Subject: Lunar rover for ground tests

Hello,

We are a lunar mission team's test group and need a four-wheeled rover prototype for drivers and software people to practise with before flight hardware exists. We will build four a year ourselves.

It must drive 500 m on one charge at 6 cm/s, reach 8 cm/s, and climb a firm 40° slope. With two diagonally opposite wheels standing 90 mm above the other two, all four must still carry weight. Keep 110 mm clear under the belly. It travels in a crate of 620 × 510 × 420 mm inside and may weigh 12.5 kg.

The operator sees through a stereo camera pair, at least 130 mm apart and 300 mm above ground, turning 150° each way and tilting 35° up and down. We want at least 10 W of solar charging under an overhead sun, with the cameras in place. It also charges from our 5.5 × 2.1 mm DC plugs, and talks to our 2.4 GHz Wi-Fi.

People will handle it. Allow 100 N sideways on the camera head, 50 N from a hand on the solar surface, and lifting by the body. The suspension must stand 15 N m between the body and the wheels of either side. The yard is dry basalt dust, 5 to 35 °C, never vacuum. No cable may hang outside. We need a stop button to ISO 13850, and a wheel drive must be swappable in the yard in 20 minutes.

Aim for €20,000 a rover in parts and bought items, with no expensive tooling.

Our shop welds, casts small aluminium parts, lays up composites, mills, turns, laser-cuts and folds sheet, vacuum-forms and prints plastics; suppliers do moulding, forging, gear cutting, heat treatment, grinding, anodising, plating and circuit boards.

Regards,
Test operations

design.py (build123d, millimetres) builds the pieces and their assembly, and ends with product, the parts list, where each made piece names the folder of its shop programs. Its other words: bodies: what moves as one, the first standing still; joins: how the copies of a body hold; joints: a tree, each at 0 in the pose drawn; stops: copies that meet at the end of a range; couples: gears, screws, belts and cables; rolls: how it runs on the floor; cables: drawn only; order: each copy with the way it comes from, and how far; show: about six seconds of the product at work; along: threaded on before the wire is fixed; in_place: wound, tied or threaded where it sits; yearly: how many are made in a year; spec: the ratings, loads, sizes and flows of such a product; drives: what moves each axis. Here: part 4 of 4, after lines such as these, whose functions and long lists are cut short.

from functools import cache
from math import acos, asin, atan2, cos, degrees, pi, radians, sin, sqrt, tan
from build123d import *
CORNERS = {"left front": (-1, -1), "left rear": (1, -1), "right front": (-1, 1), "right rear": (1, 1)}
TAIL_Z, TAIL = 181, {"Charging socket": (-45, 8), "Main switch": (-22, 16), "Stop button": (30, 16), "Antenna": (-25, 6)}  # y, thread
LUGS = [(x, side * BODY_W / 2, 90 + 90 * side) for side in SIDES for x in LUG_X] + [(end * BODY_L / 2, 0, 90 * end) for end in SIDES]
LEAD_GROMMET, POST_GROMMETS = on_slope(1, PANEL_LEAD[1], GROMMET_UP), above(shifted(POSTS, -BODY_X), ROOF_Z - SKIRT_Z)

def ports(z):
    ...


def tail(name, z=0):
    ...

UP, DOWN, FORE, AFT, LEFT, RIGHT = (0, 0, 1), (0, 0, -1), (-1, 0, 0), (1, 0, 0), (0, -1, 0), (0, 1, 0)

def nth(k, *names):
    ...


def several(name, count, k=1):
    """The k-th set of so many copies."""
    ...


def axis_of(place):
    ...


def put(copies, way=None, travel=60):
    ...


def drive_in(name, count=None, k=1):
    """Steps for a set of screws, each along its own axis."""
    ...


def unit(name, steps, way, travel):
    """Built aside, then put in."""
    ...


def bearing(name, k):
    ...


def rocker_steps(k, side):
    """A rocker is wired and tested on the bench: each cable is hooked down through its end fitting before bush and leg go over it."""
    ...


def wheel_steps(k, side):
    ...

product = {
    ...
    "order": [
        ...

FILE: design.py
        put(several("Panel post", 4), UP), *drive_in("Frame screw", 4, 3),
        *unit("pan drive", [
            put("Mast bridge-1"), put(several("Clinch nut", 4), DOWN, 110),
            # as in the hubs, the second bearing goes in after the spindle, so that an anvil reaches the first one's inner ring
            *unit("mast", [put("Mast base-1"), put(bearing("Pan", 2), UP), put("Pan felt-1", UP), put("Stop pin-1", DOWN),
                           put("Pan spindle-1", UP, 110), put(bearing("Pan", 1), DOWN), put("Pan circlip-1", DOWN), put("Pan magnet-1", DOWN)], UP, 60),
            *drive_in("Mast screw"), put("Angle sensor-2", DOWN, 110), *drive_in("Pan sensor screw"), put("Stop pin-2", FORE), put(nth(1, "Pan servo", "Pan servo shaft"), DOWN, 110), *drive_in("Servo screw"),
            *unit("belt drive", [put(nth(1, "Spindle pulley", "Servo pulley")), {"put": ["Pan belt-1"], "in_place": "threaded"}], DOWN, 80),  # the endless belt is laid round the loose pulleys
            *drive_in("Pulley set screw"), put(nth(1, "Mast gasket", "Head connector"), UP), *drive_in("Connector screw"), put("Cable saddle-1", LEFT), put("Cable saddle-2", RIGHT)], UP, 130),
        *drive_in("Bridge screw"),
        *unit("tub", [put("Tub-1"), {"put": several("End seam", 4) + several("Side seam", 4), "in_place": "poured"},  # gunned into the corners
                      put("Shell gasket-1", DOWN), put("Light strip-1", DOWN)], DOWN, 40), *drive_in("Tub screw"),  # tape and strip are wrapped round
        *rocker_steps(1, -1), *rocker_steps(2, 1),
        # the tub is the lugs' jig: they are screwed to it first, and the shell is bonded onto them with gap-filling adhesive; after that it comes off by its screws
        *[step for k in range(1, len(LUGS) + 1) for step in unit(f"lug {k}", [put(f"Shell lug-{k}"), put(f"Insert-{k}", DOWN)], UP, 60)], *drive_in("Shell screw"),
        *unit("shell", [
            put("Shell-1"), *[step for k, port in enumerate(ports(0), 1) for step in (
                put(f"Bezel washer-{k}", axis_of(port)), *unit(f"port {k}", [put(f"Nose bezel-{k}"), put(f"Nose camera-{k}", axis_of(port)), put(f"Nose window-{k}", axis_of(port))], axis_of(port), 40),
                put(f"Bezel nut-{k}", axis_of(port * Rot(180, 0, 0))))],
            put("Button plate-1", axis_of(tail("Stop button"))),
            *[step for name in TAIL for step in (put(f"{name} washer-1", axis_of(tail(name))), put(f"{name}-1", axis_of(tail(name))), put(f"{name} nut-1", axis_of(tail(name) * Rot(180, 0, 0))))],
            put("Grommet-1", axis_of(LEAD_GROMMET)), put("Lead duct-1", UP), put(["Badge-1"] + several("Post grommet", 4), UP)], UP, 180),
        *[step for k, (_, side) in enumerate(CORNERS.values(), 1) for step in wheel_steps(k, side)],
        *unit("panel", [put("Panel board-1"), put("Panel frame-1", DOWN), put(several("Long solar string", 4) + several("Short solar string", 2), UP)], UP, 60), *drive_in("Panel screw"),
        *unit("camera head", [
            put("Head tube-1"), put("Mast neck-1", DOWN), *drive_in("Saddle screw"), put("Sensor block-1", UP), *drive_in("Block screw"), put("Sun sensor-1", UP),
            *unit("tilt drive", [
                put("Tilt end plate-2"), put(bearing("Tilt", 2), RIGHT), put("Tilt felt-2", RIGHT), put(several("Stop pin", 2, 2), LEFT),
                *unit("cross shaft", [put("Tilt shaft-1"), put("Tilt gear-1", RIGHT), *drive_in("Tilt gear set screw"), put("Tilt stop finger-1", FORE), put("Tilt magnet-1", LEFT)], LEFT, 60),
                *unit("tilt motor", [put("Motor bracket-1"), put(nth(1, "Tilt gearmotor", "Tilt gearmotor shaft"), LEFT), *drive_in("Motor screw"), put("Tilt pinion-1", RIGHT), *drive_in("Pinion set screw")], AFT, 40),
                *drive_in("Bracket screw")], RIGHT, 130),
            *unit("left end plate", [put("Tilt end plate-1"), put(bearing("Tilt", 1), LEFT), put("Tilt felt-1", LEFT), put("Angle sensor-3", RIGHT), *drive_in("Sensor screw", 2, 2)], LEFT, 60),
            *drive_in("End plate screw"), put("Tilt dome-1", LEFT), put("Tilt dome-2", RIGHT), *drive_in("Dome set screw"),
            put("Camera pod-1", LEFT), put("Camera pod-2", RIGHT), *drive_in("Pod set screw"), put(several("Head camera", 2), AFT), *drive_in("Camera screw"), put(several("Pod cap", 2), AFT),
            *[step for k in (1, 2) for step in unit(f"bezel {k}", [put(f"Pod bezel-{k}"), put(f"Pod window-{k}", AFT)], FORE, 30)]], UP, 40),
        *drive_in("Neck screw"),
    ],
    "show": [
        {"light": True, "seconds": 0.3},
        {"move": {"roll": 250}, "seconds": 2.5},
        {"move": {"pan": 90, "tilt": -25}, "seconds": 1.5},
        {"move": {"pan": -90, "tilt": 25}, "seconds": 2},
        {"move": {"pan": 0, "tilt": 0, "left rocker": 8}, "seconds": 1.2},
        {"move": {"left rocker": 0}, "seconds": 0.6},
    ],
    "spec": {"grams": 10000, "size": [550, 456, 375], "volts": 11.1,
             "loads": [{"joint": "left rocker", "newton_metres": 15}, {"on": "Head tube-1", "newtons": 100, "way": RIGHT}]},
}
